**Kick-off: pneumatic swivel/linear unit**

Builders of small assembly machines want one compact air-driven unit that lifts a part, turns it and sets it down. Today they bolt two drives together, and the moving hoses wear out. We plan 1,200 units a year.

**Motion**
- Stroke 25 mm and swivel 270 degrees, separately or together.
- Both ends of the swivel can be adjusted from outside, with the unit mounted.
- At 6 bar, theoretical: 246 N outward and 5.0 N m.
- Up to 500 mm/s and 1,080 degrees/s, in continuous pick-and-place work.
- Tool and part: 0.6 kg at the tip with the unit lying level, inertia up to 1.1 kg cm².
- Backlash at the tool: 2.5 degrees at most.

**Supply and surroundings**
- Filtered air, 2.5 to 8 bar, from -10 to 60 °C, with light workshop dust.
- The unit's supply hoses stand still.
- Vacuum or thin wires reach the tool through the unit, with at least 3.5 mm clear.

**Room**
- 390 mm long, travel included.
- Inside a 105 mm circle about the output axis, adjusters included.
- 2.0 kg at most.

**Interfaces, all fixed**
- Tool seat: 12 h7 shaft end, 28 mm long, DIN 6885 A key 4 x 4 x 25, M5 centre thread.
- Machine plate: 34 mm pilot hole and four M5 screws on a 38 mm square. Some customers mount from the side with size 8 slot nuts.
- Air fittings: M5 with a flat sealing ring.
- End-of-stroke switches: the common type for size 8 T-slots. Customers buy them separately.

**Cost**
Works cost of 220 euros or less at this volume. Processes and suppliers are open.

The designer's answer:

**Two drives on one open rod**

The supply hoses must stand still. A swivel drive riding on a slide fails there, because its two hoses would travel 25 mm with every stroke. So both drives stay in a fixed housing and act on one rod: a piston pushes it, and a second drive turns it while it slides. The tool line must pass through, so the rod is hollow and runs out at the back.

The tail takes area from the piston. A 25 mm bore with a 9 mm square tail gives 0.6 x (491 - 81) = 246 N. A 20 mm bore with the same tail gives only 140 N. The front of the rod is 16 mm, so the return force is about 175 N.

For the swivel I first try a rack and pinion. The pinion surrounds a hollow shaft about 20 mm across, so its pitch radius is at least 12 mm. Then 270 degrees needs 57 mm of rack travel. A rack that long, moving its own length, takes 113 mm before it has any piston, and the circle is 105 mm. Two opposed vanes would double the torque but cannot turn 270 degrees. One vane against one fixed wedge can.

The vane chamber is 58 mm across and 25 mm wide, with a hub of 13.2 mm radius. That gives 0.6 x 25 x (29² - 13.2²) / 2 = 5,000 N mm, or 5.0 N m, and 6.7 N m at 8 bar.

**Turning a rod that slides**

The vane sits on a hollow C45 shaft, and a bronze bush with a square hole in that shaft turns the tail. A ball spline would have less play, but the brief allows 2.5 degrees and the cost limit is tight. The plain square wins, and so does a plain bronze sleeve at the front instead of a ball bushing.

Play in the square is 0.08 mm nominal and 0.12 mm at the loosest. The flats touch 3.46 mm from their middle, so backlash is at most 0.12 / 3.46 rad, just under 2 degrees. At 8 bar each flat carries 6,700 / (4 x 3.46) = 484 N along a 22 mm edge, or 22 N/mm. The rod is 42CrMo4, ground and chrome plated. A 4 mm pin in the bush's keyway backs up the press fit and sets the square true to the stop lever.

When the rod is out, its piston presses on the front cushion while the vane may be turning. With friction of 0.3 at 9.5 mm radius, a fixed cushion would take 246 x 0.3 x 9.5 = 700 N mm, or 0.7 N m of the 5. So the front sleeve carries the cushion and turns in a 6804 ball bearing. The rear cushion sits on the vane shaft, which turns with the rod anyway.

With the unit level and the rod out, 0.6 kg hangs 101 mm ahead of that bearing. If the piston's guide band, 35 mm behind it, takes the whole couple, the band sees 17 N and the bearing 23 N. Both are small: the band's pressure is 0.1 MPa and the bearing's static rating about 2,300 N. Its axial limit, a quarter of that, also covers the piston's 328 N at 8 bar.

**Keeping air on one side of the vane**

At 8 bar the blade carries 0.8 x 25 x 15.8 = 316 N. That bends its root, about 7.6 mm thick and 21 mm long, to 12 MPa. Moist glass-filled PA6 breaks at about 110 MPa, which leaves room for the root's notch, heat and fatigue. Vane and wedge are PA6-GF30 cores with TPU seals moulded over them. Each seal has two thin lips, bent 0.25 mm by the walls and pressed on by the air. A beaded ring on each end of the hub seals the shaft. The core is 24.6 mm long in the 25 mm chamber, which leaves room for heat and moisture. The chamber halves meet at honed edges, because a chamfer there would leak under the lips.

Four M5 screws hold the drum together. Full pressure out to the joint's O-ring groove gives 0.8 x π/4 x 64² / 4 = 640 N a screw, about 45 MPa.

**Stopping outside the chamber**

If the vane struck the wedge, the end angles could not be set. So a 7075 lever is clamped on a flat at the shaft's rear end and meets two stop screws with TPU buffers, 29 mm from the axis. At 8 bar a buffer holds 6.7 / 0.029 = 230 N. The screw holders slide in a circular T-slot between the rear housing and a stop ring, each clamped by one M5 screw. At 4.5 N m that screw pulls about 4,500 N, and friction of 0.15 on one face at 25 mm radius resists 17 N m.

With both stop screws upright the lever swings 206 degrees. Moving each holder 32 degrees toward the top opens the full 270, where a pin in the track stops the holder. The last few degrees are set with the M10 screws: 3 mm in takes off 6 degrees.

**Air, magnets and mounting**

All four M5 ports are in the drum. The rear pair opens beside the wedge. The front pair feeds the cylinder through two 3 mm ducts in the barrel wall. At 500 mm/s the piston moves up to 205 cm³/s, or 29 m/s in a duct. The cross drillings that lead from the ducts into the bore overlap them only in part, so the air is faster there, and full speed must be tested. Valves, exhaust throttles and the dump valve stay outside, and the unit has no cable. The piston carries a magnet for the switches. The cap screws have an M5 thread behind their sockets, which gives the plate its 38 mm square without more holes.

**Making 1,200 a year**

The barrel is extruded 6063. A year's barrels need only about 114 m of profile, but one die gives the slots, ducts, screw cores and hollow corners that would otherwise be milled or deep-drilled. The drum pieces are turned and milled from 6061. A die-casting tool would be spread over few parts, and the chamber, seats and joints would still need machining. Shafts, sleeve, piston and screws are turned, and the lever and holders are milled. Seals, buffers and vane cores are moulded, so they get draft, and their parting lines stay off the sealing edges. One lip seal size serves four places and one cushion serves both ends. Bearings, lip seals, O-rings, magnets, pins and most screws are bought.

**Assembly and service**

Plug balls and dowels go into the barrel, then the port disc is screwed on from behind. The vane motor is built on its shaft: bush, square seal, nose, bearing, front housing, greased vane and wedge together, then the rear housing. Its nose leads it into the bore. Track nuts, stop ring and drum screws follow, then the lever. The piston is crimped on the rod, and the rod goes in tail first from the front. The cap, with sleeve and wiper, closes the cylinder, and the stops go on last. For service, four cap screws release the sleeve, rod and piston without opening the drum.

**Check against the brief**

One change below, at the pilot collar, is not yet in the model that follows, and the model can't be released without it.

- Stroke 25 mm, swivel 270 degrees: met. The full swivel needs both holders moved up.
- Adjustable from outside: met. Clamp screws, stop screws and lock nuts lie open behind the drum, clear of either mounting plate.
- 246 N and 5.0 N m at 6 bar, theoretical: met. I estimate that the vane seals drag 0.3 to 0.7 N m at 6 bar, so usable torque is lower.
- 500 mm/s and 1,080 degrees/s in continuous work: to be tested.
- 0.6 kg level: met on bearing loads. Stopping 1.1 kg cm² at full speed: to be tested.
- Backlash: met when new, just under 2 degrees at the loosest fit. Wear in the bronze square uses up the rest: 0.03 mm more play reaches 2.5 degrees. An endurance run must show how long that takes. If it is too soon, the bush must be longer or give way to a ball spline.
- 2.5 to 8 bar, -10 to 60 °C: to be tested. The hard case is starting at 2.5 bar, where theory gives 2.1 N m.
- Dust: to be tested. A wiper closes the front, but the shaft is open at the back, so dust on the tail can reach the square bush. If it does, the shaft's rear bore needs a wiper.
- Standing hoses: met for the unit's own four. A tool line screwed into the tail moves with the rod.
- Clear way: met, 4.2 mm through the rod. A hose fitting screwed into the tail's M5 thread is narrower. If vacuum must keep 3.5 mm there too, which the buyer has to say, the tail needs a wider connection.
- Length: met, 324 + 25 = 349 mm.
- Circle: met, about 92 mm over a lock nut run up for adjusting. Air fittings have 11.5 mm above their seats before they stand outside it.
- Mass: met by estimate, about 1.7 kg.
- Interfaces: met except at the machine plate, with two limits on side mounting. The pilot collar has a 1 mm radius at its root, so the plate's 34 mm hole needs a chamfer larger than that to sit flat. The plate is fixed, so an undercut in the collar must replace the radius, which thins the collar's wall there. Cap and drum close the ends of the T-slots, so the slot nuts must be of the kind that turns in through the mouth. The drum stands 13.5 mm proud of the barrel's sides, so a side plate must end ahead of it. Whether customers' nuts and plates suit this has yet to be asked.
- Cost: not costed, so the 220 euros are unproven until all pieces and the assembly are priced at 1,200 a year. The plain guides, the extruded barrel and the shared seals and cushions serve it.

There is no brake. If the air fails, the tool can turn and slide freely, and the machine builder must allow for that. This hazard stays open: we must ask the buyer whether a dropping or turning tool could hurt anyone, since the unit would then need a rod lock.

design.py (build123d, millimetres) builds the pieces and their assembly, and ends with product, the parts list, where each made piece names the folder of its shop programs. Part 1 of 2:

FILE: design.py
"""Pneumatic swivel/linear unit: bore 25, stroke 25, swivel 270 degrees, plain guide, hollow through rod.

A piston in the barrel pushes the rod. A vane in the drum turns a hollow shaft, whose square bush turns the rod's tail.
A piece on the main axis is drawn with its z along that axis, from its front end toward the tail, and its y upward.
A turned piece's section is a list of (diameter, z) or (diameter, z, chamfer or Blend): outside front to back, then inside back to front.
"""

from math import cos, hypot, pi, radians, sin, sqrt, tan

from build123d import *


# ---- Ratings
BORE, STROKE, SWIVEL = 25, 25, 270
WORK_BAR, TOP_BAR = 6, 8  # forces and torque are theoretical; the load's inertia may be 1.1 kg cm2 at most

# ---- The housing, and where its pieces begin along the axis
CAP_L, BARREL_L, DISC_L, FRONT_L, REAR_L, RING_L = 26, 95, 12, 16, 17, 13
X_BARREL = CAP_L
X_DISC = X_BARREL + BARREL_L
X_FRONT = X_DISC + DISC_L
X_REAR = X_FRONT + FRONT_L
X_RING = X_REAR + REAR_L
X_BACK = X_RING + RING_L
DRUM_D, RING_D = 83, 82
AXIS_Z = DRUM_D / 2
EDGE, LEAD = 0.3, 0.5  # a broken edge, a lead-in
DRAFT = 0.6

# ---- Profile of cap and barrel
HALF, TOP_CORNER, LOW_CORNER, PROFILE_EDGE, PROFILE_R = 28, 8, 7, 0.6, 0.3
CHANNEL_HALF, CHANNEL_FLOOR = 12.2, 22
SENSOR_IN, SENSOR_OUT, SENSOR_FLOOR, SENSOR_LIP = 1.3, 7.9, 17.5, 0.4  # slots for size 8 T-slot switches
SLOT_MOUTH, SLOT_LIP, SLOT_W, SLOT_FLOOR, SLOT_FLOOR_W = 8.2, 3.5, 16.4, 18, 11  # T-slots for size 8 slot nuts
TIE = 19  # the four screws at each end of the barrel
TIES = [(u, v) for u in (-TIE, TIE) for v in (-TIE, TIE)]
TIE_CORE, TIE_THREAD_L, TIE_CLEAR = 5, 15, 6.6
DOWELS = [(-23.5, -12.5), (23.5, -12.5)]
DOWEL_D, DOWEL_L, DOWEL_HOLE_L = 3, 8, 5.5
GRIP, REAM_STOCK = 0.03, 0.2
PIN_TIGHT, PIN_FREE = DOWEL_D - GRIP, DOWEL_D + GRIP  # reamed holes in which a pin or ball is pressed, and into which it slips
PIN_PILOT = DOWEL_D - REAM_STOCK
VOID_R, VOID_DEEP, VOID_WIDE = 18.3, 6.6, 13  # hollow chambers in the barrel's lower corners
DUCTS, DUCT_D = [(-9.4, 13.1), (9.4, 13.1)], 3  # near duct to the rear chamber, far duct to the front one
END_PLUG_D, END_SEAT_L = 4, 5  # the ducts' front ends are opened out to sound metal for their balls
CROSS_HEIGHT, CROSS_DEPTH, PLUG_D = 11.2, 22.2, 3
CROSSINGS = [(-1, BARREL_L - 6.6), (1, 12)]  # side and place of each cross drilling
RELIEF_D, RELIEF_L, RELIEF_RAMP = 26, 3.6, 1.4  # lets the piston's seals pass the far cross drilling untouched

# ---- Front cap
COLLAR_L, COLLAR_D, PILOT_L, PILOT_D, PILOT_BLEND = 21, 33, 10.5, 34, 1
WIPER_D, WIPER_L = 26, 6
WIPER_STOP, BEAD_D, BEAD_L = 23, 27.4, 2
NOTCH_D, NOTCH_L = 3, 3.5
CAP_FLUTE = 0.6  # a shallow band in line with each T-slot
HEAD_D, HEAD_L, HEAD_SUNK, HEAD_BORE = 11.5, 14, 0.2, 12
SOCKET_AF, SOCKET_L = 6.05, 4
CAP_SCREW_L, CAP_SHANK_L, SOCKET_THREAD_L = 24, 6, 10
INSERT_WALL, INSERT_GAP, PEG_Y, PEG_D, PEG_L = 1.8, 0.15, 10, 2.5, 3.5  # wall and pegs
RIB_W, RIB_CRUSH, RIB_RELIEF = 0.5, 0.05, 0.12  # four crush ribs on each peg

# ---- Sealed ball bearings, lightly pressed into their seats: bore, outside, width
B6804, B6903 = (20, 32, 7), (17, 30, 7)
SHOULDER_6804, SHOULDER_6903 = 29, 26
BEARING_PLAY, BEARING_PRESS = 0.2, 0.01
SEAT_6804, SEAT_6903 = B6804[1] - BEARING_PRESS, B6903[1] - BEARING_PRESS

# ---- Rod
X_TIP, ROD_L, ROD_BORE = -54, 324, 4.2
END_D, END_L, END_BLEND, ROD_D, SQUARE = 12, 28, 0.8, 16, 9
ROD_PLAY, SQUARE_PLAY, SQUARE_R = 0.06, 0.08, 1  # within its tolerances, the square leaves under 2 degrees of backlash
TAIL_LEAD, TAIL_END_D, TAIL_RUN_OUT = 0.4, 10.2, 2.5  # the lead-in on its flats and corners
KEY_W, KEY_L, KEY_FROM, KEYWAY_DEPTH = 4, 25, 2, 2.5  # DIN 6885 A
KEYWAY_W = KEY_W - 0.02  # P9, a tight seat
END_THREAD_L = 10  # M5 in both ends

# ---- Piston, drawn in
X_PISTON, PISTON_L, PISTON_D, SEAT_D, PRESS = 70, 24, 24.4, 14, 0.05
SKIRT_D, SKIRT_L, CRIMP, ROD_COLLAR_L = 16, 3, 0.6, 2
SEAL_ROOT, SEAL_GROOVE, SEAL_L, PISTON_LAND = 19, 3.5, 3.2, 2
BAND_D, BAND_L, MAGNET_D, MAGNET_L = 22, 8, 18, 4
CUSHION_D, CUSHION_BORE, CUSHION_L, CUSHION_SUNK = 21, 17, 4, 2
BARB, BARB_GROOVE = 0.35, 1.1  # cushions and buffers snap into a groove in their seat
VENTS, VENT_W, VENT_L = 4, 2, 0.8  # notches that let the air onto the whole piston while it rests on a cushion
LAND_D, AIRWAY_D = 24.4, 23.5  # sleeve and shaft in the bore: beside their seals, and where the air passes

# ---- Guide sleeve
X_SLEEVE = 10
X_SLEEVE_END = X_PISTON - STROKE - (CUSHION_L - CUSHION_SUNK)
X_CAP_BEARING = CAP_L - BEARING_PLAY - B6804[2]
X_SLEEVE_SEAL, X_ROD_SEAL, ROD_SEAL_D = 29, 35, 20
CLIP_ROOT, CLIP_T, CLIP_GROOVE = 19, 1.2, 1.3  # DIN 471, shaft 20

# ---- Drum
PORT_D, PORT_CORE, PORT_THREAD_L, PORT_SEAT, PORT_SEAT_DEPTH = 5, 4.2, 5.5, 9, 0.5  # M5 air ports
STROKE_PORT_Z, STROKE_PORT_ANGLE, STROKE_PORT_DEPTH = 6, 26, 26
VANE_PORT_Z, VANE_PORT_ANGLE, VANE_PORT_DEPTH, VANE_PORT_WAY = 8.5, 20, 8.5, 3
DRUM_SCREW_R, DRUM_SCREW_L, DRUM_CLEAR, DRUM_BORE, DRUM_BORE_L = 35.5, 50, 5.3, 10, 5.3
TIE_BORE, TIE_BORE_L = 10.5, 6.5
DUCT_SEAT, DUCT_SEAT_L, DUCT_HOLE_L = 5.5, 0.8, 7.5
BOSS_D, BOSS_L, SPIGOT_D, SPIGOT_L, SPIGOT_PLAY, RING_PLAY = 38, 2, 79, 2, 0.01, 0.06
CHAMBER_D, CHAMBER_L, CHAMBER_BLEND, X_CHAMBER, WALL_BORE = 58, 25, 2, 140, 20.6
JOINT_RING, JOINT_CORD, JOINT_GROOVE_W, JOINT_GROOVE_L = 61, 1.5, 2, 1.15
RING_GAP = 0.3  # the open seam ahead of the stop ring

# ---- Pockets that lighten the drum, and the angles by which their ends keep off screws, ports and dowels
POCKET_W, POCKET_R, INNER_POCKET_R = 6, 36, 26
OFF_SCREW, OFF_HEAD, OFF_PORT, OFF_TIE, OFF_DOWEL = 13, 15, 12, 22, 31
DISC_POCKET_L, FRONT_POCKET_L, REAR_POCKET_L, RING_POCKET_L = 10, 15, 14, 7.5

# ---- Vane shaft
X_NOSE = X_PISTON + PISTON_L + CUSHION_L - CUSHION_SUNK
X_SHAFT, X_SHAFT_END, SHAFT_BORE = 103, 195, 13
X_NOSE_END, X_SHAFT_SEAL = 111, 116.4
X_FRONT_BEARING = X_FRONT - BOSS_L
X_REAR_BEARING = X_BACK - B6903[2]
NOSE_BORE, NOSE_FLUTES, NOSE_FLUTE_D, NOSE_FLUTE_R = 15, 4, 6, 14.8
BUSH_D, BUSH_L, BUSH_LAND, BUSH_PRESS, BUSH_PLAY = 16, 22, 5, 0.04, 0.02  # its keyway finds the pin before its land begins to press
X_BUSH_PIN, BUSH_PIN_D, BUSH_PIN_L, BUSH_PIN_R, BUSH_KEYWAY_R = 123.5, 4, 6, 6, 5.8
SQUARE_SEAT_D, SQUARE_SEAT_L, SQUARE_SEAL_L, SQUARE_CUP_L, SEAL_LUG_L = 17, 4, 3.8, 2.2, 2
SPLINES, SPLINE_PITCH, SPLINE_D, SPLINE_R, SPLINE_PLAY = 6, 45, 4, 10.8, 0.06  # a broad master tooth lies opposite the flat
FLAT = 7.8  # from the axis to the flat for the lever

# ---- Vane and wedge
HUB_R, NECK_R, CORE_L, SEAL_HIGH = 13.2, 11.6, 24.6, 2
BLADE_R, BLADE_ROOT, BLADE_TIP, BLADE_BLEND = 26.8, 4, 3.3, 1.5
ANCHORS, ANCHOR_D = [(0, -15.5), (0, -19.5), (0, -23.5)], 2.4  # the seal runs through these holes in the blade
LIP_BEND, LIP_HALF, LIP_LAND, LIP_TIP = 0.25, 3.5, 0.4, 0.5  # a lip is bent aside so far, and the air under it presses it on
VALLEY_HALF, VALLEY_GAP, LIP_ROOT_HALF, LIP_ROOT_GAP = 1.6, 0.7, 2.3, 1.1
BEAD_SQUEEZE, BEAD_LAND, BEAD_W = 0.15, 0.3, 1  # the rings on the hub's ends, which are the shaft's seals
WEDGE_IN, WEDGE_NARROW, WEDGE_BROAD = 15, 3.3, 4.6
WEDGE_PINS, WEDGE_PIN_L, WEDGE_HOLE, WEDGE_HOLE_L = [(0, 18.5), (0, 23.5)], 30, 3.1, 2.8

# ---- Stops, measured from the back of the drum
STOP_R, STOP_Z, STOP_TOP, STOP_FACE = 29, 9.5, 30.5, 10
STOP_D, STOP_PITCH, STOP_L, STOP_SOCKET, STOP_SOCKET_L = 10, 1.5, 17.5, 3.05, 3
NUT_AF, NUT_L = 13, 3.5
BUFFER_D, BUFFER_STEM, BUFFER_L = 7.8, 5, 6
HOLDER_LOW, HOLDER_TOP, HOLDER_W, HOLDER_OUT, HOLDER_CROWN = 8.5, 21.5, 16, 36, 1.1
HOLDER_IN, HOLDER_END, FOOT_OUT = 19.3, 53, 33
HOLDER_RELIEF, HOLDER_SKIRT = 12.5, 34.4  # inside its skirt the holder stands back from the lever
TRACK_R, TRACK_NECK, TRACK_W, TRACK_LIP, TRACK_DEPTH = 25, 7.6, 13, 4, 10
TONGUE_L, TRACK_PLAY, CLAMP_ANGLE = 5, 0.15, 42
TRACK_NUT_L, TRACK_NUT_ANGLE = 5, 26
LIMIT_R, LIMIT_HOLE_L = 29.5, 3  # a pin in the track stops each holder where the whole swivel is open
FINE_IN, FINE_OUT = 3, 0.5  # a stop screw goes in so far to take 6 degrees off the swivel, and out to add 1
STOP_SHIFT = 32  # each holder moves this far toward the top to open the whole swivel
SET_SWING = SWIVEL / 2 - STOP_SHIFT  # the swing to each side while the stop screws stand upright

# ---- Stop lever
LEVER_R, LEVER_HUB, LEVER_BOSS, LEVER_BOSS_L, LEVER_L = 34, 23, 20.5, 3.5, 15.5
LUG_W, LUG_TOP, LUG_SCREW, LUG_SEAT, LUG_BORE, SLIT = 16, 17, 12.4, 4, 7.5, 1.2
LEVER_MAGNET_R, LEVER_MAGNET_D, LEVER_MAGNET_L = 27, 4, 3


def polar(r, angle):
    return r * cos(radians(angle)), r * sin(radians(angle))


class Blend(float):
    """The radius of a square corner, where a plain number is its chamfer."""


def broken(section):
    """The corners (radius, z) of a turned section, with its chamfers worked in; a blend gives its two ends."""
    corners, points = [Vector(p[0] / 2, p[1]) for p in section], []
    for k, (here, given) in enumerate(zip(corners, section)):
        beside = (corners[k - 1], corners[(k + 1) % len(corners)])
        points += [here + (other - here).normalized() * given[2] for other in beside] if len(given) > 2 else [here]
    return [(p.X, p.Y) for p in points]


def half_section(section):
    blends = [p for p in section if isinstance(p[-1], Blend)]
    with BuildSketch(Plane.XZ) as sketch:
        Polygon(*broken([p[:2] if p in blends else p for p in section]), align=None)
        for d, z, radius in blends:
            fillet(sketch.vertices().sort_by_distance((d / 2, z))[0], radius)
    return sketch.sketch


def turned(section):
    with BuildPart() as part:
        revolve(half_section(section), Axis.Z)
    return part.part


def groove(root, rim, z, width):
    return half_section([(root, z), (rim, z), (rim, z + width), (root, z + width)])


def drilled(d, depth, mouth=0):
    """A twist drill's hole down from z = 0, with its point and a countersunk mouth."""
    top = [(d + 2 * mouth, 0), (d, -mouth)] if mouth else [(d, 0)]
    with BuildPart() as hole:
        revolve(half_section([(0, 0), *top, (d, -depth), (0, -depth - d / 2 / tan(radians(59)))]), Axis.Z)
    return hole.part


def facing_front(z=0):
    """A plane whose holes go toward the tail; its x is the piece's -x."""
    return Plane((0, 0, z), x_dir=(-1, 0, 0), z_dir=(0, 0, -1))


def port_plane(z, angle):
    """The seat of a radial port, at an angle from the top of the drum."""
    out = Vector(sin(radians(angle)), cos(radians(angle)))
    return Plane(out * (DRUM_D / 2 - PORT_SEAT_DEPTH) + Vector(0, 0, z), x_dir=(0, 0, 1), z_dir=out)


def air_port(depth):
    """An M5 port with a flat seat for the fitting's sealing ring."""
    with BuildPart() as port:
        revolve(half_section([(0, 0), (PORT_SEAT, 0, Blend(PORT_SEAT_DEPTH)), (PORT_SEAT, 1), (0, 1)]), Axis.Z)
        Cylinder(PORT_D / 2, PORT_THREAD_L, align=(Align.CENTER, Align.CENTER, Align.MAX))
        add(drilled(PORT_CORE, depth, (PORT_D - PORT_CORE) / 2 + EDGE))
    return port.part


def both_sides(points):
    return points + [(-u, v) for u, v in reversed(points)]


def t_slot(turn):
    """The corners of a T-slot in the +x face, turned about the axis."""
    upper = [(HALF, SLOT_MOUTH / 2), (HALF - SLOT_LIP, SLOT_MOUTH / 2), (HALF - SLOT_LIP, SLOT_W / 2),
             (SLOT_FLOOR + (SLOT_W - SLOT_FLOOR_W) / 2, SLOT_W / 2), (SLOT_FLOOR, SLOT_FLOOR_W / 2)]
    corners = [Vector(u, v).rotate(Axis.Z, turn) for u, v in upper + [(u, -v) for u, v in reversed(upper)]]
    return [(p.X, p.Y) for p in corners]


UPPER_CORNER = [(HALF - TOP_CORNER, HALF), (HALF, HALF - TOP_CORNER)]
LOWER_CORNER = [(HALF, LOW_CORNER - HALF), (HALF - LOW_CORNER, -HALF)]
OCTAGON = both_sides(UPPER_CORNER + LOWER_CORNER)
CHANNEL_WALL = [(CHANNEL_HALF, CHANNEL_FLOOR), (CHANNEL_HALF, HALF)]
SENSOR_SLOT = [(SENSOR_IN + SENSOR_LIP, CHANNEL_FLOOR), (SENSOR_IN + SENSOR_LIP, CHANNEL_FLOOR - 0.8), (SENSOR_IN, CHANNEL_FLOOR - 1.4),
               (SENSOR_IN, SENSOR_FLOOR), (SENSOR_OUT, SENSOR_FLOOR),
               (SENSOR_OUT, CHANNEL_FLOOR - 1.4), (SENSOR_OUT - SENSOR_LIP, CHANNEL_FLOOR - 0.8), (SENSOR_OUT - SENSOR_LIP, CHANNEL_FLOOR)]
BARREL_OUTLINE = both_sides(SENSOR_SLOT + CHANNEL_WALL + UPPER_CORNER + t_slot(0) + LOWER_CORNER + t_slot(-90)[:5])
CAP_OUTLINE = both_sides([(SENSOR_OUT, SENSOR_FLOOR), (SENSOR_OUT, CHANNEL_FLOOR), *CHANNEL_WALL, *UPPER_CORNER,
                          (HALF, SLOT_MOUTH / 2), (HALF - CAP_FLUTE, SLOT_MOUTH / 2), (HALF - CAP_FLUTE, -SLOT_MOUTH / 2), (HALF, -SLOT_MOUTH / 2),
                          *LOWER_CORNER, (SLOT_MOUTH / 2, -HALF), (SLOT_MOUTH / 2, CAP_FLUTE - HALF)])
DRUM_SCREWS = [polar(DRUM_SCREW_R, angle) for angle in range(0, 360, 90)]


def chamfered_block(length):
    """The square with its cut corners, chamfered round both ends."""
    with BuildPart() as block:
        with BuildSketch():
            Polygon(*OCTAGON[::-1], align=None)
        extrude(amount=length)
        chamfer(block.edges().filter_by(Plane.XY), PROFILE_EDGE)
    return block.part


# ---------------------------------------------------------------- Cylinder

CAP_COLLAR = [(COLLAR_D, -COLLAR_L), (COLLAR_D, -PILOT_L - LEAD), (PILOT_D, -PILOT_L), (PILOT_D, 0, Blend(PILOT_BLEND))]
CAP_MOUTH = [(WIPER_D, -COLLAR_L), (WIPER_D, WIPER_L - COLLAR_L), (WIPER_STOP, WIPER_L - COLLAR_L)]
CAP_ROOM = [(WIPER_STOP, WIPER_L + 2 - COLLAR_L), (SHOULDER_6804, WIPER_L + 2 - COLLAR_L), (SHOULDER_6804, X_CAP_BEARING), (SEAT_6804, X_CAP_BEARING),
            (SEAT_6804, CAP_L - LEAD), (SEAT_6804 + 2 * LEAD, CAP_L)]


def make_front_cap():
    with BuildPart() as cap:
        add(chamfered_block(CAP_L))
        revolve(half_section([(0, -COLLAR_L), *CAP_COLLAR, (2 * TIE, 0), (2 * TIE, 1), (0, 1)]), Axis.Z)
        with BuildSketch(Plane.XY.offset(-COLLAR_L)):
            Polygon(*CAP_OUTLINE[::-1], align=None)
        extrude(amount=COLLAR_L + CAP_L, mode=Mode.INTERSECT)
        revolve(half_section([(0, -COLLAR_L), *CAP_MOUTH, *CAP_ROOM, (0, CAP_L)]), Axis.Z, mode=Mode.SUBTRACT)
        revolve(groove(WIPER_D - 1, BEAD_D, WIPER_L - COLLAR_L - BEAD_L, BEAD_L), Axis.Z, mode=Mode.SUBTRACT)
        with BuildSketch(Plane.XY.offset(-COLLAR_L)):  # the notch for prying out the wiper
            with Locations((0, -WIPER_D / 2)):
                Circle(NOTCH_D / 2)
        extrude(amount=NOTCH_L, mode=Mode.SUBTRACT)
        with Locations(facing_front()), Locations(*TIES):
            CounterBoreHole(TIE_CLEAR / 2, HEAD_BORE / 2, HEAD_SUNK + HEAD_L)
        with Locations((0, 0, CAP_L)), Locations(*DOWELS):
            add(drilled(PIN_FREE, DOWEL_HOLE_L, EDGE), mode=Mode.SUBTRACT)
        with Locations(Plane((0, CHANNEL_FLOOR, CAP_L / 2), x_dir=(1, 0, 0), z_dir=(0, 1, 0))), Locations((-PEG_Y, 0), (PEG_Y, 0)):
            add(drilled(PEG_D, PEG_L + 1), mode=Mode.SUBTRACT)
    return cap.part


def make_cap_insert():
    """Closes the top channel over the cap. It lies as in the product, with z = 0 on the channel's ledges."""
    long, wide, high = CAP_L - 2 * INSERT_GAP, 2 * (CHANNEL_HALF - INSERT_GAP), HALF - CHANNEL_FLOOR
    with BuildPart() as insert:
        with BuildSketch():
            Rectangle(long, wide)
        extrude(amount=high, taper=DRAFT)
        with BuildSketch() as hollow:
            RectangleRounded(long - 2 * INSERT_WALL, wide - 2 * INSERT_WALL, 0.6)
            with GridLocations(0, 2 * PEG_Y, 1, 2):
                Circle(PEG_D / 2 + LEAD, mode=Mode.SUBTRACT)
            fillet(hollow.vertices().filter_by(lambda p: abs(p.X) < PEG_D and abs(p.Y) > PEG_Y - 1), 1)
        extrude(amount=high - INSERT_WALL, taper=1, mode=Mode.SUBTRACT)
        fillet(insert.faces().filter_by(Plane.XY).sort_by(Axis.Z)[-2].edges(), 0.4)
        with BuildSketch():  # a tab fills the lower step in front; behind, a screwdriver reaches under the wall from a sensor slot
            with Locations(((INSERT_WALL - long) / 2, 0)):
                Rectangle(INSERT_WALL, 2 * (SENSOR_OUT - INSERT_GAP))
        extrude(amount=SENSOR_FLOOR + INSERT_GAP - CHANNEL_FLOOR, taper=DRAFT)
        with GridLocations(0, 2 * PEG_Y, 1, 2):
            add(peg())
    return insert.part


def peg():
    with BuildPart() as pin:
        revolve(half_section([(0, -PEG_L), (PEG_D + 2 * RIB_CRUSH, -PEG_L, LEAD), (PEG_D + 2 * RIB_CRUSH, 0), (0, 0)]), Axis.Z)
        with BuildSketch():
            Circle(PEG_D / 2 - RIB_RELIEF)
            for turn in (0, 90):
                Rectangle(2 * PEG_D, RIB_W, rotation=turn)
        extrude(amount=-PEG_L, mode=Mode.INTERSECT)
    return pin.part


CAP_SCREW = [(HEAD_D, 0, EDGE), (HEAD_D, HEAD_L, EDGE), (6, HEAD_L), (6, HEAD_L + CAP_SCREW_L, 0.7), (0, HEAD_L + CAP_SCREW_L), (0, 0)]
SOCKET_PILOT, SOCKET_DRILL_L = 6.2, SOCKET_THREAD_L + 1.5


def make_cap_screw():
    """An M6 collar screw with a hexagon socket, and an M5 mounting thread behind the socket."""
    with BuildPart() as screw:
        revolve(half_section(CAP_SCREW), Axis.Z)
        with BuildSketch():
            RegularPolygon(SOCKET_AF / 2, 6, major_radius=False)
        extrude(amount=SOCKET_L, mode=Mode.SUBTRACT)
        with Locations(facing_front()):
            add(drilled(SOCKET_PILOT, SOCKET_L + 0.5), mode=Mode.SUBTRACT)
            add(drilled(PORT_CORE, SOCKET_DRILL_L), mode=Mode.SUBTRACT)
            Hole(5 / 2, SOCKET_THREAD_L)
    return screw.part


WIPER = [(WIPER_D - 0.05, 0), (WIPER_D + 0.1, WIPER_L - BEAD_L + 0.1), (BEAD_D - 0.2, WIPER_L - BEAD_L + 0.1), (BEAD_D - 0.3, WIPER_L - 1.2),
         (WIPER_D - 0.4, WIPER_L), (19.5, WIPER_L), (ROD_D - 0.4, 1.7), (ROD_D - 0.4, 1.2), (16.8, 1.2), (18.8, 2.4), (20.6, 2.4), (20.8, 0)]


def make_wiper():
    with BuildPart() as wiper:
        revolve(half_section(WIPER), Axis.Z)
    return wiper.part


SLEEVE_L = X_SLEEVE_END - X_SLEEVE
SLEEVE_CLIP = X_CAP_BEARING - CLIP_GROOVE - X_SLEEVE
SLEEVE_SHOULDER = X_CAP_BEARING + B6804[2] - X_SLEEVE
SLEEVE_SEAL, SLEEVE_ROD_SEAL = X_SLEEVE_SEAL - X_SLEEVE, X_ROD_SEAL - X_SLEEVE
SLEEVE = [(19.6, 0, LEAD), (19.6, SLEEVE_CLIP - 3), (B6804[0], SLEEVE_CLIP - 2), (B6804[0], SLEEVE_SHOULDER), (AIRWAY_D, SLEEVE_SHOULDER),
          (LAND_D, SLEEVE_SHOULDER + 1), (LAND_D, SLEEVE_SEAL + 1), (AIRWAY_D, SLEEVE_SEAL + 2), (AIRWAY_D, SLEEVE_L, EDGE),
          (CUSHION_D, SLEEVE_L, EDGE), (CUSHION_D, SLEEVE_L - CUSHION_SUNK), (ROD_D, SLEEVE_L - CUSHION_SUNK, LEAD), (ROD_D, 0, LEAD)]


def make_guide_sleeve():
    """The rod slides in it. It turns in a ball bearing, so that a piston pressed against it doesn't brake the swivel."""
    with BuildPart() as sleeve:
        revolve(half_section(SLEEVE), Axis.Z)
        revolve(groove(CLIP_ROOT, BORE, SLEEVE_CLIP, CLIP_GROOVE), Axis.Z, mode=Mode.SUBTRACT)
        revolve(groove(SEAL_ROOT, BORE, SLEEVE_SEAL, SEAL_GROOVE), Axis.Z, mode=Mode.SUBTRACT)
        revolve(groove(ROD_D - 1, ROD_SEAL_D, SLEEVE_ROD_SEAL, SEAL_GROOVE), Axis.Z, mode=Mode.SUBTRACT)
        revolve(groove(CUSHION_D - 1, *SLEEVE_CATCH), Axis.Z, mode=Mode.SUBTRACT)
    return sleeve.part


def barbed(d, end):
    """The corners of a barb that ends at z = end, on a stem of that diameter."""
    return [(d, end - 1), (d + 2 * BARB, end - 1), (d + 2 * BARB, end - 0.7), (d - 0.2, end)]


def barb_seat(d, z):
    """Root, place and width of the groove that takes it."""
    return d + 2 * BARB + 0.1, z, BARB_GROOVE


CUSHION = [(CUSHION_D - 0.3, 0, EDGE), *barbed(CUSHION_D, CUSHION_L), (CUSHION_BORE, CUSHION_L), (CUSHION_BORE + 0.3, 0, EDGE)]
SLEEVE_CATCH, NOSE_CATCH = barb_seat(CUSHION_D, SLEEVE_L - CUSHION_SUNK), barb_seat(CUSHION_D, CUSHION_SUNK - BARB_GROOVE)


def make_cushion_ring():
    """z = 0 is the face that the piston strikes."""
    with BuildPart() as ring:
        revolve(half_section(CUSHION), Axis.Z)
        with PolarLocations(CUSHION_D / 2, VENTS):
            Box(CUSHION_D / 2, VENT_W, 2 * VENT_L, mode=Mode.SUBTRACT)
    return ring.part


def barrel_profile(bore=BORE):
    with BuildSketch() as profile:
        Polygon(*BARREL_OUTLINE[::-1], align=None)
        fillet(profile.vertices(), PROFILE_R)
        Circle(bore / 2, mode=Mode.SUBTRACT)
        with Locations(*TIES):
            Circle(TIE_CORE / 2, mode=Mode.SUBTRACT)
        with Locations(*DUCTS):
            Circle(DUCT_D / 2, mode=Mode.SUBTRACT)
        with PolarLocations(VOID_R, 2, start_angle=225, angular_range=180):
            RectangleRounded(VOID_DEEP, VOID_WIDE, 1.5, mode=Mode.SUBTRACT)
    return profile.sketch


BORE_LEAD, PLUG_SEAT_L = 0.6, 4
RELIEF_FROM, RELIEF_TO = CROSSINGS[1][1] - RELIEF_L / 2, CROSSINGS[1][1] + RELIEF_L / 2
RELIEF = [(BORE, RELIEF_FROM - RELIEF_RAMP), (RELIEF_D, RELIEF_FROM), (RELIEF_D, RELIEF_TO), (BORE, RELIEF_TO + RELIEF_RAMP)]


def crossing_plane(side, z):
    return Plane((side * HALF, CROSS_HEIGHT, z), x_dir=(0, 0, 1), z_dir=(side, 0, 0))


def make_barrel():
    with BuildPart() as barrel:
        extrude(barrel_profile(), amount=BARREL_L)
        add(chamfered_block(BARREL_L), mode=Mode.INTERSECT)
        for end in (facing_front(), Plane.XY.offset(BARREL_L)):
            with Locations(end):
                CounterSinkHole(BORE / 2, BORE / 2 + BORE_LEAD, 2, counter_sink_angle=60)
                with Locations(*TIES):
                    Hole(6 / 2, TIE_THREAD_L)
                with Locations(*DOWELS):
                    add(drilled(PIN_TIGHT, DOWEL_HOLE_L, EDGE), mode=Mode.SUBTRACT)
        revolve(half_section([(0, RELIEF[0][1]), *RELIEF, (0, RELIEF[-1][1])]), Axis.Z, mode=Mode.SUBTRACT)
        with Locations(facing_front()), Locations(*DUCTS):
            add(drilled(END_PLUG_D - GRIP, END_SEAT_L, EDGE), mode=Mode.SUBTRACT)
        with Locations(*[crossing_plane(*place) for place in CROSSINGS]):
            add(drilled(PIN_PILOT, CROSS_DEPTH), mode=Mode.SUBTRACT)
            CounterSinkHole(PIN_TIGHT / 2, PIN_TIGHT / 2 + EDGE, PLUG_SEAT_L, 90)
    return barrel.part


ROD_SEAT = X_PISTON - X_TIP
ROD_CRIMP = ROD_SEAT + PISTON_L
ROD_TAIL = ROD_CRIMP + SKIRT_L + ROD_COLLAR_L
ROD_FRONT = [(END_D, 0, LEAD), (END_D, END_L, Blend(END_BLEND)), (ROD_D - ROD_PLAY, END_L, LEAD), (ROD_D - ROD_PLAY, ROD_SEAT)]
ROD = [*ROD_FRONT, (SEAT_D + PRESS, ROD_SEAT), (SEAT_D + PRESS, ROD_CRIMP), (SEAT_D - 2 * CRIMP, ROD_CRIMP), (SEAT_D - 2 * CRIMP, ROD_CRIMP + SKIRT_L),
       (SEAT_D - 0.2, ROD_CRIMP + SKIRT_L), (SEAT_D - 0.2, ROD_TAIL), (0, ROD_TAIL), (0, 0)]
KEY_MIDDLE = KEY_FROM + KEY_L / 2


TAIL_SIDE, TAIL_L = SQUARE - SQUARE_PLAY, ROD_L - ROD_TAIL
TAIL_CONE = [(TAIL_END_D, ROD_L), (ROD_D, ROD_L - (ROD_D - TAIL_END_D) / 2)]


def eased_square(across):
    """A square that keeps an even distance from the tail, round its corners too."""
    with BuildSketch() as square:
        RectangleRounded(across, across, SQUARE_R + (across - TAIL_SIDE) / 2)
    return square.sketch


def square_tail():
    with BuildPart() as tail:
        with Locations((0, 0, ROD_TAIL)):
            Box(TAIL_SIDE, TAIL_SIDE, TAIL_L, align=(Align.CENTER, Align.CENTER, Align.MIN))
        chamfer(tail.edges().group_by(Axis.Z)[-1], TAIL_LEAD)
        extrude(Plane.XY.offset(ROD_TAIL) * eased_square(TAIL_SIDE), amount=TAIL_L, mode=Mode.INTERSECT)
        revolve(half_section([(0, ROD_L), *TAIL_CONE, (ROD_D, ROD_TAIL), (0, ROD_TAIL)]), Axis.Z, mode=Mode.INTERSECT)
        with Locations((0, 0, ROD_TAIL)):
            Box(TAIL_SIDE, TAIL_SIDE, TAIL_RUN_OUT, align=(Align.CENTER, Align.CENTER, Align.MIN))
    return tail.part


def make_rod():
    """Its blank is solid bar that a deep-hole shop has gun-drilled and straightened."""
    with BuildPart() as rod:
        revolve(half_section(ROD), Axis.Z)
        add(square_tail())
        Hole(ROD_BORE / 2)
        with Locations(facing_front(), Plane.XY.offset(ROD_L)):
            Hole(5 / 2, END_THREAD_L)
        with BuildSketch(Plane((0, END_D / 2, KEY_MIDDLE), x_dir=(0, 0, 1), z_dir=(0, 1, 0))):
            SlotOverall(KEY_L, KEYWAY_W)
        extrude(amount=-KEYWAY_DEPTH, mode=Mode.SUBTRACT)
    return rod.part


PISTON_GROOVES = [(SEAL_ROOT, PISTON_LAND, SEAL_GROOVE), (BAND_D, (PISTON_L - BAND_L) / 2, BAND_L), (MAGNET_D, (PISTON_L - MAGNET_L) / 2, MAGNET_L),
                  (SEAL_ROOT, PISTON_L - PISTON_LAND - SEAL_GROOVE, SEAL_GROOVE)]


def piston_section(crimp):
    end = PISTON_L + SKIRT_L - 0.1
    return [(PISTON_D, 0, EDGE), (PISTON_D, PISTON_L, EDGE), (SKIRT_D, PISTON_L), (SKIRT_D - 2 * crimp, end), (SEAT_D - 2 * crimp, end),
            (SEAT_D, PISTON_L), (SEAT_D, 0, LEAD)]


def make_piston(crimp=CRIMP):
    """Its skirt is rolled into the rod's groove after it is pressed on."""
    with BuildPart() as piston:
        revolve(half_section(piston_section(crimp)), Axis.Z)
        for root, z, width in PISTON_GROOVES:
            revolve(groove(root, BORE, z, width), Axis.Z, mode=Mode.SUBTRACT)
    return piston.part


# ---------------------------------------------------------------- Drum


def pockets(port_angle=0, off=OFF_SCREW):
    """Curved pockets between the drum screws, as (radius, from, to); the upper two stop short of the ports."""
    top = 90 - (port_angle + OFF_PORT if port_angle else off)
    return [(POCKET_R, off, top), (POCKET_R, 180 - top, 180 - off), *[(POCKET_R, a + off, a + 90 - off) for a in (180, 270)]]


def pocket_sketch(arcs):
    with BuildSketch() as sketch:
        for r, start, end in arcs:
            SlotArc(Edge.make_circle(r, start_angle=start, end_angle=end), POCKET_W)
    return sketch.sketch


DISC_POCKETS = [*pockets(STROKE_PORT_ANGLE, OFF_HEAD), (INNER_POCKET_R, 135 + OFF_TIE, 225 - OFF_DOWEL),
                (INNER_POCKET_R, 225 + OFF_TIE, 315 - OFF_TIE), (INNER_POCKET_R, OFF_DOWEL - 45, 45 - OFF_TIE)]
PLAIN_POCKETS, REAR_POCKETS = pockets(), pockets(VANE_PORT_ANGLE)
DISC = [(DRUM_D, 0, LEAD), (DRUM_D, DISC_L, EDGE), (BOSS_D, DISC_L, EDGE), (BOSS_D, DISC_L - BOSS_L - BEARING_PLAY),
        (BORE + 0.2, DISC_L - BOSS_L - BEARING_PLAY, 1.5), (BORE + 0.2, 0)]


def make_port_disc():
    with BuildPart() as disc:
        revolve(half_section(DISC), Axis.Z)
        with Locations(facing_front()):
            with Locations(*DRUM_SCREWS):
                CounterBoreHole(DRUM_CLEAR / 2, DRUM_BORE / 2, DRUM_BORE_L)
            with Locations(*DOWELS):
                CounterSinkHole(PIN_FREE / 2, PIN_FREE / 2 + EDGE, DISC_L, 90)
            with Locations(*DUCTS):
                Hole(DUCT_SEAT / 2, DUCT_SEAT_L)
                add(drilled(DUCT_D, DUCT_HOLE_L), mode=Mode.SUBTRACT)
        with Locations((0, 0, DISC_L)), Locations(*TIES):
            CounterBoreHole(TIE_CLEAR / 2, TIE_BORE / 2, TIE_BORE_L)
        extrude(Plane.XY.offset(DISC_L) * pocket_sketch(DISC_POCKETS), amount=DISC_POCKET_L, dir=(0, 0, -1), mode=Mode.SUBTRACT)
        with Locations(*[port_plane(STROKE_PORT_Z, side * STROKE_PORT_ANGLE) for side in (-1, 1)]):
            add(air_port(STROKE_PORT_DEPTH), mode=Mode.SUBTRACT)
    return disc.part


# The halves of the vane chamber meet edge to edge: these edges are only honed, since a chamfer would let air under the lips.
# The seals' round corners lead them in.
FRONT_WALL, FRONT_FACE, FRONT_SEAT = X_CHAMBER - X_FRONT, FRONT_L + SPIGOT_L, B6804[2] - BOSS_L
FRONT_HOUSING = [(BOSS_D - SPIGOT_PLAY, -BOSS_L, EDGE), (BOSS_D - SPIGOT_PLAY, 0), (DRUM_D, 0, EDGE), (DRUM_D, FRONT_L - 0.1, 0.2),
                 (SPIGOT_D - SPIGOT_PLAY, FRONT_L - 0.1), (SPIGOT_D - SPIGOT_PLAY, FRONT_FACE, EDGE), (CHAMBER_D, FRONT_FACE),
                 (CHAMBER_D, FRONT_WALL, Blend(CHAMBER_BLEND)), (WALL_BORE, FRONT_WALL),
                 (WALL_BORE, FRONT_SEAT + 0.5), (SHOULDER_6804, FRONT_SEAT + 0.5), (SHOULDER_6804, FRONT_SEAT),
                 (SEAT_6804, FRONT_SEAT), (SEAT_6804, -BOSS_L, LEAD)]
JOINT_GROOVE_D = JOINT_RING + 2 * JOINT_CORD


def make_front_vane_housing():
    with BuildPart() as housing:
        revolve(half_section(FRONT_HOUSING), Axis.Z)
        revolve(groove(JOINT_GROOVE_D - 2 * JOINT_GROOVE_W, JOINT_GROOVE_D, FRONT_FACE - JOINT_GROOVE_L, 2), Axis.Z, mode=Mode.SUBTRACT)
        with Locations(*DRUM_SCREWS):
            Hole(DRUM_CLEAR / 2)
        extrude(pocket_sketch(PLAIN_POCKETS), amount=FRONT_POCKET_L, dir=(0, 0, 1), mode=Mode.SUBTRACT)
        with Locations((0, 0, FRONT_WALL)), Locations(*WEDGE_PINS):
            CounterSinkHole(WEDGE_HOLE / 2, WEDGE_HOLE / 2 + EDGE, WEDGE_HOLE_L, 90)
    return housing.part


REAR_WALL, REAR_BACK = X_CHAMBER + CHAMBER_L - X_REAR, X_BACK - X_REAR
REAR_FLOOR, REAR_SEAT = REAR_BACK - TRACK_DEPTH, X_REAR_BEARING - X_REAR
REAR_HOUSING = [(DRUM_D, 0, 0.2), (DRUM_D, REAR_L, LEAD), (SPIGOT_D - RING_PLAY, REAR_L), (SPIGOT_D - RING_PLAY, REAR_FLOOR, EDGE),
                (2 * TRACK_R - TRACK_NECK, REAR_FLOOR), (2 * TRACK_R - TRACK_NECK, REAR_BACK, EDGE), (SEAT_6903, REAR_BACK, LEAD), (SEAT_6903, REAR_SEAT),
                (SHOULDER_6903, REAR_SEAT), (SHOULDER_6903, REAR_SEAT - 1), (WALL_BORE, REAR_SEAT - 1), (WALL_BORE, REAR_WALL),
                (CHAMBER_D, REAR_WALL, Blend(CHAMBER_BLEND)), (CHAMBER_D, SPIGOT_L), (SPIGOT_D, SPIGOT_L), (SPIGOT_D, 0, EDGE)]
TRACK_UNDERCUT = (2 * TRACK_R - TRACK_W, REAR_FLOOR, TRACK_DEPTH - TRACK_LIP)


def make_rear_vane_housing():
    with BuildPart() as housing:
        revolve(half_section(REAR_HOUSING), Axis.Z)
        revolve(groove(TRACK_UNDERCUT[0], 2 * TRACK_R, *TRACK_UNDERCUT[1:]), Axis.Z, mode=Mode.SUBTRACT)
        with Locations(*DRUM_SCREWS):
            Hole(DRUM_CLEAR / 2)
        extrude(Plane.XY.offset(SPIGOT_L) * pocket_sketch(REAR_POCKETS), amount=REAR_POCKET_L, dir=(0, 0, 1), mode=Mode.SUBTRACT)
        with Locations(facing_front(REAR_WALL)), Locations(*WEDGE_PINS):
            CounterSinkHole(WEDGE_HOLE / 2, WEDGE_HOLE / 2 + EDGE, WEDGE_HOLE_L, 90)
        with Locations((0, LIMIT_R, REAR_FLOOR)):
            CounterSinkHole(PIN_TIGHT / 2, PIN_TIGHT / 2 + EDGE, LIMIT_HOLE_L, 90)
        with Locations(*[port_plane(VANE_PORT_Z, side * VANE_PORT_ANGLE) for side in (-1, 1)]):
            add(air_port(VANE_PORT_DEPTH), mode=Mode.SUBTRACT)
            Hole(VANE_PORT_WAY / 2, (DRUM_D - CHAMBER_D) / 2 + 1)
    return housing.part


RING_FLOOR = RING_L - TRACK_DEPTH
STOP_RING = [(RING_D, RING_GAP, EDGE), (RING_D, RING_L, LEAD), (2 * TRACK_R + TRACK_NECK, RING_L, EDGE), (2 * TRACK_R + TRACK_NECK, RING_L - TRACK_LIP),
             (2 * TRACK_R + TRACK_W, RING_L - TRACK_LIP), (2 * TRACK_R + TRACK_W, RING_FLOOR), (SPIGOT_D, RING_FLOOR), (SPIGOT_D, RING_GAP, EDGE)]


def make_stop_ring():
    """The outer half of the circular T-slot in which the track nuts run."""
    with BuildPart() as ring:
        revolve(half_section(STOP_RING), Axis.Z)
        with Locations(*DRUM_SCREWS):
            Hole(5 / 2)
        extrude(Plane.XY.offset(RING_FLOOR) * pocket_sketch(PLAIN_POCKETS), amount=RING_POCKET_L, dir=(0, 0, 1), mode=Mode.SUBTRACT)
    return ring.part


# ---------------------------------------------------------------- Vane motor

SHAFT_L, SHAFT_NOSE, SHAFT_SEAL = X_SHAFT_END - X_SHAFT, X_NOSE_END - X_SHAFT, X_SHAFT_SEAL - X_SHAFT
SHAFT_SHOULDER, SHAFT_SPLINE, SHAFT_STEP = X_FRONT_BEARING - X_SHAFT, X_CHAMBER - X_SHAFT, X_REAR_BEARING - 0.5 - X_SHAFT
SHAFT_FLAT, BUSH_FLOOR, SPLINE_TIP = X_BACK - 0.5 - X_SHAFT, SQUARE_SEAT_L + BUSH_L, 19.9
NOSE_SEAT, SHAFT_PIN = 20, X_BUSH_PIN - X_SHAFT
VANE_SHAFT = [(NOSE_SEAT + PRESS, 0, LEAD), (NOSE_SEAT + PRESS, SHAFT_NOSE + 0.2), (AIRWAY_D, SHAFT_NOSE + 0.2, EDGE), (AIRWAY_D, SHAFT_SEAL + 1),
              (LAND_D, SHAFT_SEAL + 2), (LAND_D, SHAFT_SHOULDER - 1), (AIRWAY_D, SHAFT_SHOULDER), (B6804[0], SHAFT_SHOULDER), (B6804[0], SHAFT_SPLINE - 1.5),
              (SPLINE_TIP, SHAFT_SPLINE - 1), (SPLINE_TIP, SHAFT_STEP, LEAD), (B6903[0], SHAFT_STEP), (B6903[0], SHAFT_L, LEAD),
              (SHAFT_BORE, SHAFT_L), (SHAFT_BORE, BUSH_FLOOR), (BUSH_D, BUSH_FLOOR), (BUSH_D, SQUARE_SEAT_L, EDGE),
              (SQUARE_SEAT_D, SQUARE_SEAT_L), (SQUARE_SEAT_D, 0, LEAD)]


def spline_places():
    return PolarLocations(SPLINE_R, SPLINES, -90 - SPLINE_PITCH * (SPLINES - 1) / 2, SPLINE_PITCH * SPLINES)


def make_vane_shaft():
    with BuildPart() as shaft:
        revolve(half_section(VANE_SHAFT), Axis.Z)
        revolve(groove(SEAL_ROOT, BORE, SHAFT_SEAL, SEAL_GROOVE), Axis.Z, mode=Mode.SUBTRACT)
        with Locations((0, 0, SHAFT_SPLINE)), spline_places():
            add(spline_flute(), mode=Mode.SUBTRACT)
        with Locations((0, -FLAT, SHAFT_FLAT)):
            Box(BORE, 2, SHAFT_L, align=(Align.CENTER, Align.MAX, Align.MIN), mode=Mode.SUBTRACT)
        with Locations(Plane((0, -LAND_D / 2, SHAFT_PIN), z_dir=(0, -1, 0))):
            CounterSinkHole((BUSH_PIN_D - GRIP) / 2, (BUSH_PIN_D - GRIP) / 2 + EDGE, LAND_D / 2 - BUSH_PIN_R, 90)
    return shaft.part


def spline_flute():
    with BuildPart() as flute:
        Cylinder(SPLINE_D / 2, SHAFT_STEP - SHAFT_SPLINE + 1, align=(Align.CENTER, Align.CENTER, Align.MIN))
        Sphere(SPLINE_D / 2, arc_size2=0, align=(Align.CENTER, Align.CENTER, Align.MAX))
    return flute.part


NOSE_L, NOSE_SHOULDER = X_NOSE_END - X_NOSE, X_SHAFT - X_NOSE
NOSE = [(LAND_D, 0, LEAD), (LAND_D, NOSE_SHOULDER - 2), (AIRWAY_D, NOSE_SHOULDER - 1.4), (AIRWAY_D, NOSE_L, EDGE),
        (NOSE_SEAT, NOSE_L, LEAD), (NOSE_SEAT, NOSE_SHOULDER), (NOSE_BORE, NOSE_SHOULDER),
        (NOSE_BORE, CUSHION_SUNK), (CUSHION_D, CUSHION_SUNK), (CUSHION_D, 0, EDGE)]


def make_centring_nose():
    """Leads the shaft into the bore, shuts the square seal in and carries the rear cushion. The air passes through its flutes."""
    with BuildPart() as nose:
        revolve(half_section(NOSE), Axis.Z)
        revolve(groove(CUSHION_D - 1, *NOSE_CATCH), Axis.Z, mode=Mode.SUBTRACT)
        with BuildSketch():
            with PolarLocations(NOSE_FLUTE_R, NOSE_FLUTES):
                Circle(NOSE_FLUTE_D / 2)
        extrude(amount=NOSE_SHOULDER, mode=Mode.SUBTRACT)
    return nose.part


BUSH = [(BUSH_D + BUSH_PRESS, 0, EDGE), (BUSH_D + BUSH_PRESS, BUSH_LAND - LEAD), (BUSH_D - BUSH_PLAY, BUSH_LAND), (BUSH_D - BUSH_PLAY, BUSH_L, LEAD),
        (SQUARE + 0.1, BUSH_L, 1), (SQUARE + 0.1, 0, 1)]
BUSH_KEYWAY = BUSH_PIN_D + GRIP


def make_square_bush():
    """Its keyway sets the square true to the shaft's flat, and the square seal true to the square."""
    with BuildPart() as bush:
        revolve(half_section(BUSH), Axis.Z)
        extrude(eased_square(SQUARE), amount=BUSH_L, mode=Mode.SUBTRACT)
        with Locations((0, -BUSH_KEYWAY_R)):
            Box(BUSH_KEYWAY, BUSH_D, BUSH_L, align=(Align.CENTER, Align.MAX, Align.MIN), mode=Mode.SUBTRACT)
    return bush.part


SQUARE_LIP = [(SQUARE + 0.5, 0), (SQUARE - 0.5, 0.8), (SQUARE + 0.1, SQUARE_SEAL_L)]  # across and z: mouth, lip, heel
SQUARE_CUP = [(SQUARE + 1.7, 0), (SQUARE + 1.8, SQUARE_CUP_L)]
SEAL_LUG_W, SEAL_LUG_T = BUSH_PIN_D - 0.1, 1.6
SEAL_LUG_R = BUSH_KEYWAY_R + 0.1 + SEAL_LUG_T / 2


def make_square_seal():
    """A U-ring whose lips face the rear cylinder chamber, at z = 0. Its mouth is wider than the tail."""
    with BuildPart() as seal:
        revolve(half_section([(SQUARE_SEAT_D - 1.4, 0), (SQUARE_SEAT_D + 0.1, 0), (SQUARE_SEAT_D + 0.5, 0.6), (SQUARE_SEAT_D - 0.2, SQUARE_SEAL_L),
                              (0, SQUARE_SEAL_L), (0, SQUARE_CUP_L), (SQUARE_SEAT_D - 1.8, SQUARE_CUP_L)]), Axis.Z)
        loft([Plane.XY.offset(z) * eased_square(across) for across, z in SQUARE_CUP])
        loft([Plane.XY.offset(z) * eased_square(across) for across, z in SQUARE_LIP], ruled=True, mode=Mode.SUBTRACT)
        with BuildSketch(Plane.XY.offset(SQUARE_SEAL_L)), Locations((0, -SEAL_LUG_R)):
            RectangleRounded(SEAL_LUG_W, SEAL_LUG_T, LEAD)
        extrude(amount=SEAL_LUG_L, taper=3)
    return seal.part


BLADE_L = CHAMBER_L - 2 * SEAL_HIGH
HUB_TAPER = BLADE_L / 2 * tan(radians(DRAFT))  # the hub is drafted one way, so that no parting line lies in the wedge's track


def vane_outline():
    """Hub and blade, which points down, at their larger end."""
    with BuildSketch() as outline:
        Circle(HUB_R + HUB_TAPER)
        Polygon(*both_sides([(BLADE_TIP, -BLADE_R), (BLADE_ROOT, -NECK_R)]), align=None)
        fillet(outline.vertices().filter_by(lambda p: -BLADE_R + 1 < p.Y < -1), BLADE_BLEND)
    return outline.sketch


def spline_bore(z):
    """Drafted from the middle."""
    grow = abs(z) * tan(radians(DRAFT))
    with BuildSketch(Plane.XY.offset(z)) as bore:
        Circle(SPLINE_TIP / 2 + SPLINE_PLAY + grow)
        with spline_places():
            Circle(SPLINE_D / 2 - SPLINE_PLAY - grow, mode=Mode.SUBTRACT)
    return bore.sketch


def anchor():
    """A hole through the blade, drafted from the middle."""
    mouth = ANCHOR_D + 2 * HUB_TAPER
    return turned([(0, -BLADE_L / 2), (mouth, -BLADE_L / 2), (ANCHOR_D, 0), (mouth, BLADE_L / 2), (0, BLADE_L / 2)])


def vane_body():
    with BuildPart() as body:
        extrude(Plane.XY.offset(-BLADE_L / 2) * vane_outline(), amount=BLADE_L, taper=DRAFT)
        Cylinder(NECK_R, CORE_L)
        with Locations(*ANCHORS):
            add(anchor(), mode=Mode.SUBTRACT)
    return body.part


def make_vane_core():
    """Drawn about its middle, like its seal and the wedge. It works either way round."""
    with BuildPart() as core:
        add(vane_body())
        loft([spline_bore(z) for z in (-CORE_L / 2, 0, CORE_L / 2)], ruled=True, mode=Mode.SUBTRACT)
    return core.part


LIP_FACE = [(0, VALLEY_GAP), (VALLEY_HALF, VALLEY_GAP), (LIP_HALF - LIP_LAND, -LIP_BEND), (LIP_HALF, -LIP_BEND)]  # x, and gap to the wall
LIP_UNDERSIDE = [(LIP_ROOT_HALF, LIP_ROOT_GAP), (LIP_HALF, LIP_TIP - LIP_BEND)]

def chamber_section(x, gap, hub):
    """The room above a hub of that radius, cut at x beside the axis, less a gap all round."""
    low, high = (sqrt(r ** 2 - x ** 2) for r in (hub + gap, CHAMBER_D / 2 - gap))
    with BuildSketch(Plane.YZ.offset(x)) as section:
        with Locations((low, 0)):
            Rectangle(high - low, CHAMBER_L - 2 * gap, align=(Align.MIN, Align.CENTER))
        fillet(section.vertices().group_by(Axis.X)[-1], CHAMBER_BLEND - gap)
    return section.sketch


def lipped_plate(hub):
    """Two thin lips run round its edge, each leaning toward its own side of the chamber. The valley between them touches nothing."""
    with BuildPart() as plate:
        loft([chamber_section(x, gap, hub) for x, gap in LIP_FACE], ruled=True)
        loft([chamber_section(x, gap, hub) for x, gap in LIP_UNDERSIDE], ruled=True, mode=Mode.SUBTRACT)
        mirror(about=Plane.YZ)
    return plate.part


def hub_ring(end):
    """The ring on the front (-1) or rear (1) end of the hub: flush with it, backed by its neck, with a narrow bead on the wall."""
    r, top = HUB_R - end * HUB_TAPER, CHAMBER_L / 2 + BEAD_SQUEEZE
    corners = [(NECK_R, BLADE_L / 2), (r, BLADE_L / 2), (r, top), (r - BEAD_LAND, top), (r - BEAD_W, CORE_L / 2), (NECK_R, CORE_L / 2)]
    return [(2 * radius, end * z) for radius, z in corners]


def make_vane_seal():
    with BuildPart() as seal:
        add(lipped_plate(NECK_R - 1), rotation=(0, 0, 180))
        Cylinder(HUB_R - HUB_TAPER - BEAD_LAND / 2, 2 * CHAMBER_L, mode=Mode.SUBTRACT)
        add(vane_body(), mode=Mode.SUBTRACT)
        for end in (-1, 1):
            revolve(half_section(hub_ring(end)), Axis.Z)
    return seal.part


def wedge_outline():
    with BuildSketch() as outline:
        Polygon(*both_sides([(WEDGE_NARROW, WEDGE_IN), (WEDGE_BROAD, BLADE_R)]), align=None)
    return outline.sketch


def make_wedge_core():
    with BuildPart() as core:
        extrude(wedge_outline(), amount=BLADE_L / 2, both=True, taper=DRAFT)
        with Locations(*WEDGE_PINS):
            Hole(PIN_TIGHT / 2)
    return core.part


def make_wedge_seal():
    """Its lips stand still on the chamber's walls and slide on the vane's hard hub. It is moulded round the core and its pins."""
    with BuildPart() as seal:
        add(lipped_plate(HUB_R))
        extrude(wedge_outline(), amount=BLADE_L / 2, both=True, taper=DRAFT, mode=Mode.SUBTRACT)
        with Locations(*WEDGE_PINS):
            Hole(DOWEL_D / 2)
    return seal.part


# ---------------------------------------------------------------- Stops


def lever_outline():
    """The arm tapers so that each flank lies flat on its buffer."""
    lean = radians(SET_SWING - 90)
    flank = [((STOP_FACE - reach * sin(lean)) / cos(lean), -reach) for reach in (LEVER_R, 0)]
    with BuildSketch() as outline:
        Circle(LEVER_HUB / 2)
        Polygon(*both_sides(flank), align=None)
        Rectangle(LUG_W, LUG_TOP, align=(Align.CENTER, Align.MIN))
        fillet(outline.vertices().filter_by(lambda p: abs(hypot(p.X, p.Y) - LEVER_HUB / 2) < 0.01 and p.Y < 0), 4.5)
        fillet(outline.vertices().filter_by(lambda p: abs(hypot(p.X, p.Y) - LEVER_HUB / 2) < 0.01 and p.Y > 0), 2.6)
        fillet(outline.vertices().filter_by(lambda p: abs(p.Y) > LUG_TOP - 0.01 and (p.Y > 0 or p.Y < 0.01 - LEVER_R)), 0.5)
    return outline.sketch


def lever_bore():
    with BuildSketch() as bore:
        Circle(B6903[0] / 2 + 0.02)
        with Locations((0, -FLAT - 0.02)):
            Rectangle(BORE, 2, align=(Align.CENTER, Align.MAX), mode=Mode.SUBTRACT)
        fillet(bore.vertices().filter_by(lambda p: p.Y < -1), 3.2)
    return bore.sketch


def make_stop_lever():
    with BuildPart() as lever:
        extrude(Plane.XY.offset(LEVER_BOSS_L) * lever_outline(), amount=LEVER_L - LEVER_BOSS_L)
        Cylinder(LEVER_BOSS / 2, LEVER_BOSS_L, align=(Align.CENTER, Align.CENTER, Align.MIN))
        extrude(lever_bore(), amount=LEVER_L, mode=Mode.SUBTRACT)
        with Locations(Plane((LUG_W / 2, LUG_SCREW, STOP_Z), z_dir=(1, 0, 0))):
            CounterBoreHole(4.3 / 2, LUG_BORE / 2, LUG_W / 2 - LUG_SEAT, LUG_W / 2)
            Hole(4 / 2)
        Box(SLIT, LUG_TOP, LEVER_L, align=(Align.CENTER, Align.MIN, Align.MIN), mode=Mode.SUBTRACT)
        with Locations((0, -LEVER_MAGNET_R, LEVER_L)):
            Hole(LEVER_MAGNET_D / 2 + 0.05, LEVER_MAGNET_L)
    return lever.part


CLAMP = polar(TRACK_R, CLAMP_ANGLE)
HOLDER_FRONT, HOLDER_BACK = STOP_Z - HOLDER_W / 2, STOP_Z + HOLDER_W / 2


def holder_outline(out):
    """The far holder seen along the axis, as far out as given."""
    with BuildSketch() as outline:
        slope = tan(radians(HOLDER_END))
        Polygon((HOLDER_LOW / slope, HOLDER_LOW), (out, HOLDER_LOW), (out, HOLDER_TOP), (HOLDER_TOP / slope, HOLDER_TOP), align=None)
        Circle(HOLDER_IN, mode=Mode.SUBTRACT)
    return outline.sketch


def make_far_stop_holder():
    with BuildPart() as holder:
        extrude(Plane.XY.offset(HOLDER_FRONT) * holder_outline(HOLDER_OUT), amount=HOLDER_W)
        with BuildSketch(Plane.XZ.offset(-HOLDER_TOP)):  # the crowned outer face
            with BuildLine():
                ThreePointArc((HOLDER_OUT, HOLDER_FRONT), (HOLDER_OUT + HOLDER_CROWN, STOP_Z), (HOLDER_OUT, HOLDER_BACK))
                Line((HOLDER_OUT, HOLDER_BACK), (HOLDER_OUT, HOLDER_FRONT))
            make_face()
        extrude(amount=HOLDER_TOP - HOLDER_LOW, dir=(0, -1, 0))
        extrude(holder_outline(FOOT_OUT), amount=HOLDER_FRONT)
        revolve(groove(2 * TRACK_R - TRACK_NECK, 2 * TRACK_R + TRACK_NECK, 0, HOLDER_FRONT), Axis.Z, mode=Mode.SUBTRACT)  # for the nut's tongue
        Box(HOLDER_SKIRT, HOLDER_RELIEF, HOLDER_BACK, align=Align.MIN, mode=Mode.SUBTRACT)
        with Locations(CLAMP):
            Hole(DRUM_CLEAR / 2)
        with Locations(Plane((STOP_R, HOLDER_TOP, STOP_Z), z_dir=(0, 1, 0))):
            Hole(STOP_D / 2)
    return holder.part


def make_near_stop_holder():
    with BuildPart() as holder:
        mirror(make_far_stop_holder(), Plane.YZ)
    return holder.part


def track_nut_outline(width):
    with BuildSketch() as outline:
        Circle(TRACK_R + width / 2)
        Circle(TRACK_R - width / 2, mode=Mode.SUBTRACT)
        Polygon((0, 0), polar(DRUM_D, -TRACK_NUT_ANGLE / 2), polar(DRUM_D, TRACK_NUT_ANGLE / 2), align=None, mode=Mode.INTERSECT)
        fillet(outline.vertices(), 1)
    return outline.sketch


def make_track_nut():
    """A curved T-nut, drawn about the main axis. Its tongue runs in the track's neck and keys the holder."""
    with BuildPart() as nut:
        extrude(track_nut_outline(TRACK_W - 4 * TRACK_PLAY), amount=TRACK_NUT_L)
        extrude(track_nut_outline(TRACK_NECK - 2 * TRACK_PLAY), amount=TRACK_NUT_L + TONGUE_L)
        with Locations((TRACK_R, 0)):
            Hole(5 / 2)
    return nut.part


BUFFER_HEAD = STOP_TOP - STOP_L - STOP_FACE
BUFFER_SUNK = BUFFER_L - BUFFER_HEAD  # the stem stands on the floor, so that the whole head is backed
BUFFER_CATCH = barb_seat(BUFFER_STEM, STOP_L - BUFFER_SUNK + LEAD)
STOP_SCREW = [(STOP_D, 0, 0.9), (STOP_D, STOP_L, 0.9), (0, STOP_L), (0, 0)]
STOP_PILOT = 3.1


def make_stop_screw():
    """M10 over its whole length; the socket is at z = 0, and the buffer snaps into the other end."""
    with BuildPart() as screw:
        revolve(half_section(STOP_SCREW), Axis.Z)
        with BuildSketch():
            RegularPolygon(STOP_SOCKET / 2, 6, major_radius=False)
        extrude(amount=STOP_SOCKET_L, mode=Mode.SUBTRACT)
        with Locations(facing_front()):
            add(drilled(STOP_PILOT, STOP_SOCKET_L + 1), mode=Mode.SUBTRACT)
        with Locations((0, 0, STOP_L)):
            CounterSinkHole(BUFFER_STEM / 2, BUFFER_STEM / 2 + EDGE, BUFFER_SUNK, 90)
        revolve(groove(BUFFER_STEM - 1, *BUFFER_CATCH), Axis.Z, mode=Mode.SUBTRACT)
    return screw.part


BUFFER = [(BUFFER_D - 0.1, 0, EDGE), (BUFFER_D, BUFFER_HEAD), (BUFFER_STEM + 0.1, BUFFER_HEAD), *barbed(BUFFER_STEM, BUFFER_L - LEAD),
          (BUFFER_STEM - 0.3, BUFFER_L), (0, BUFFER_L), (0, 0)]
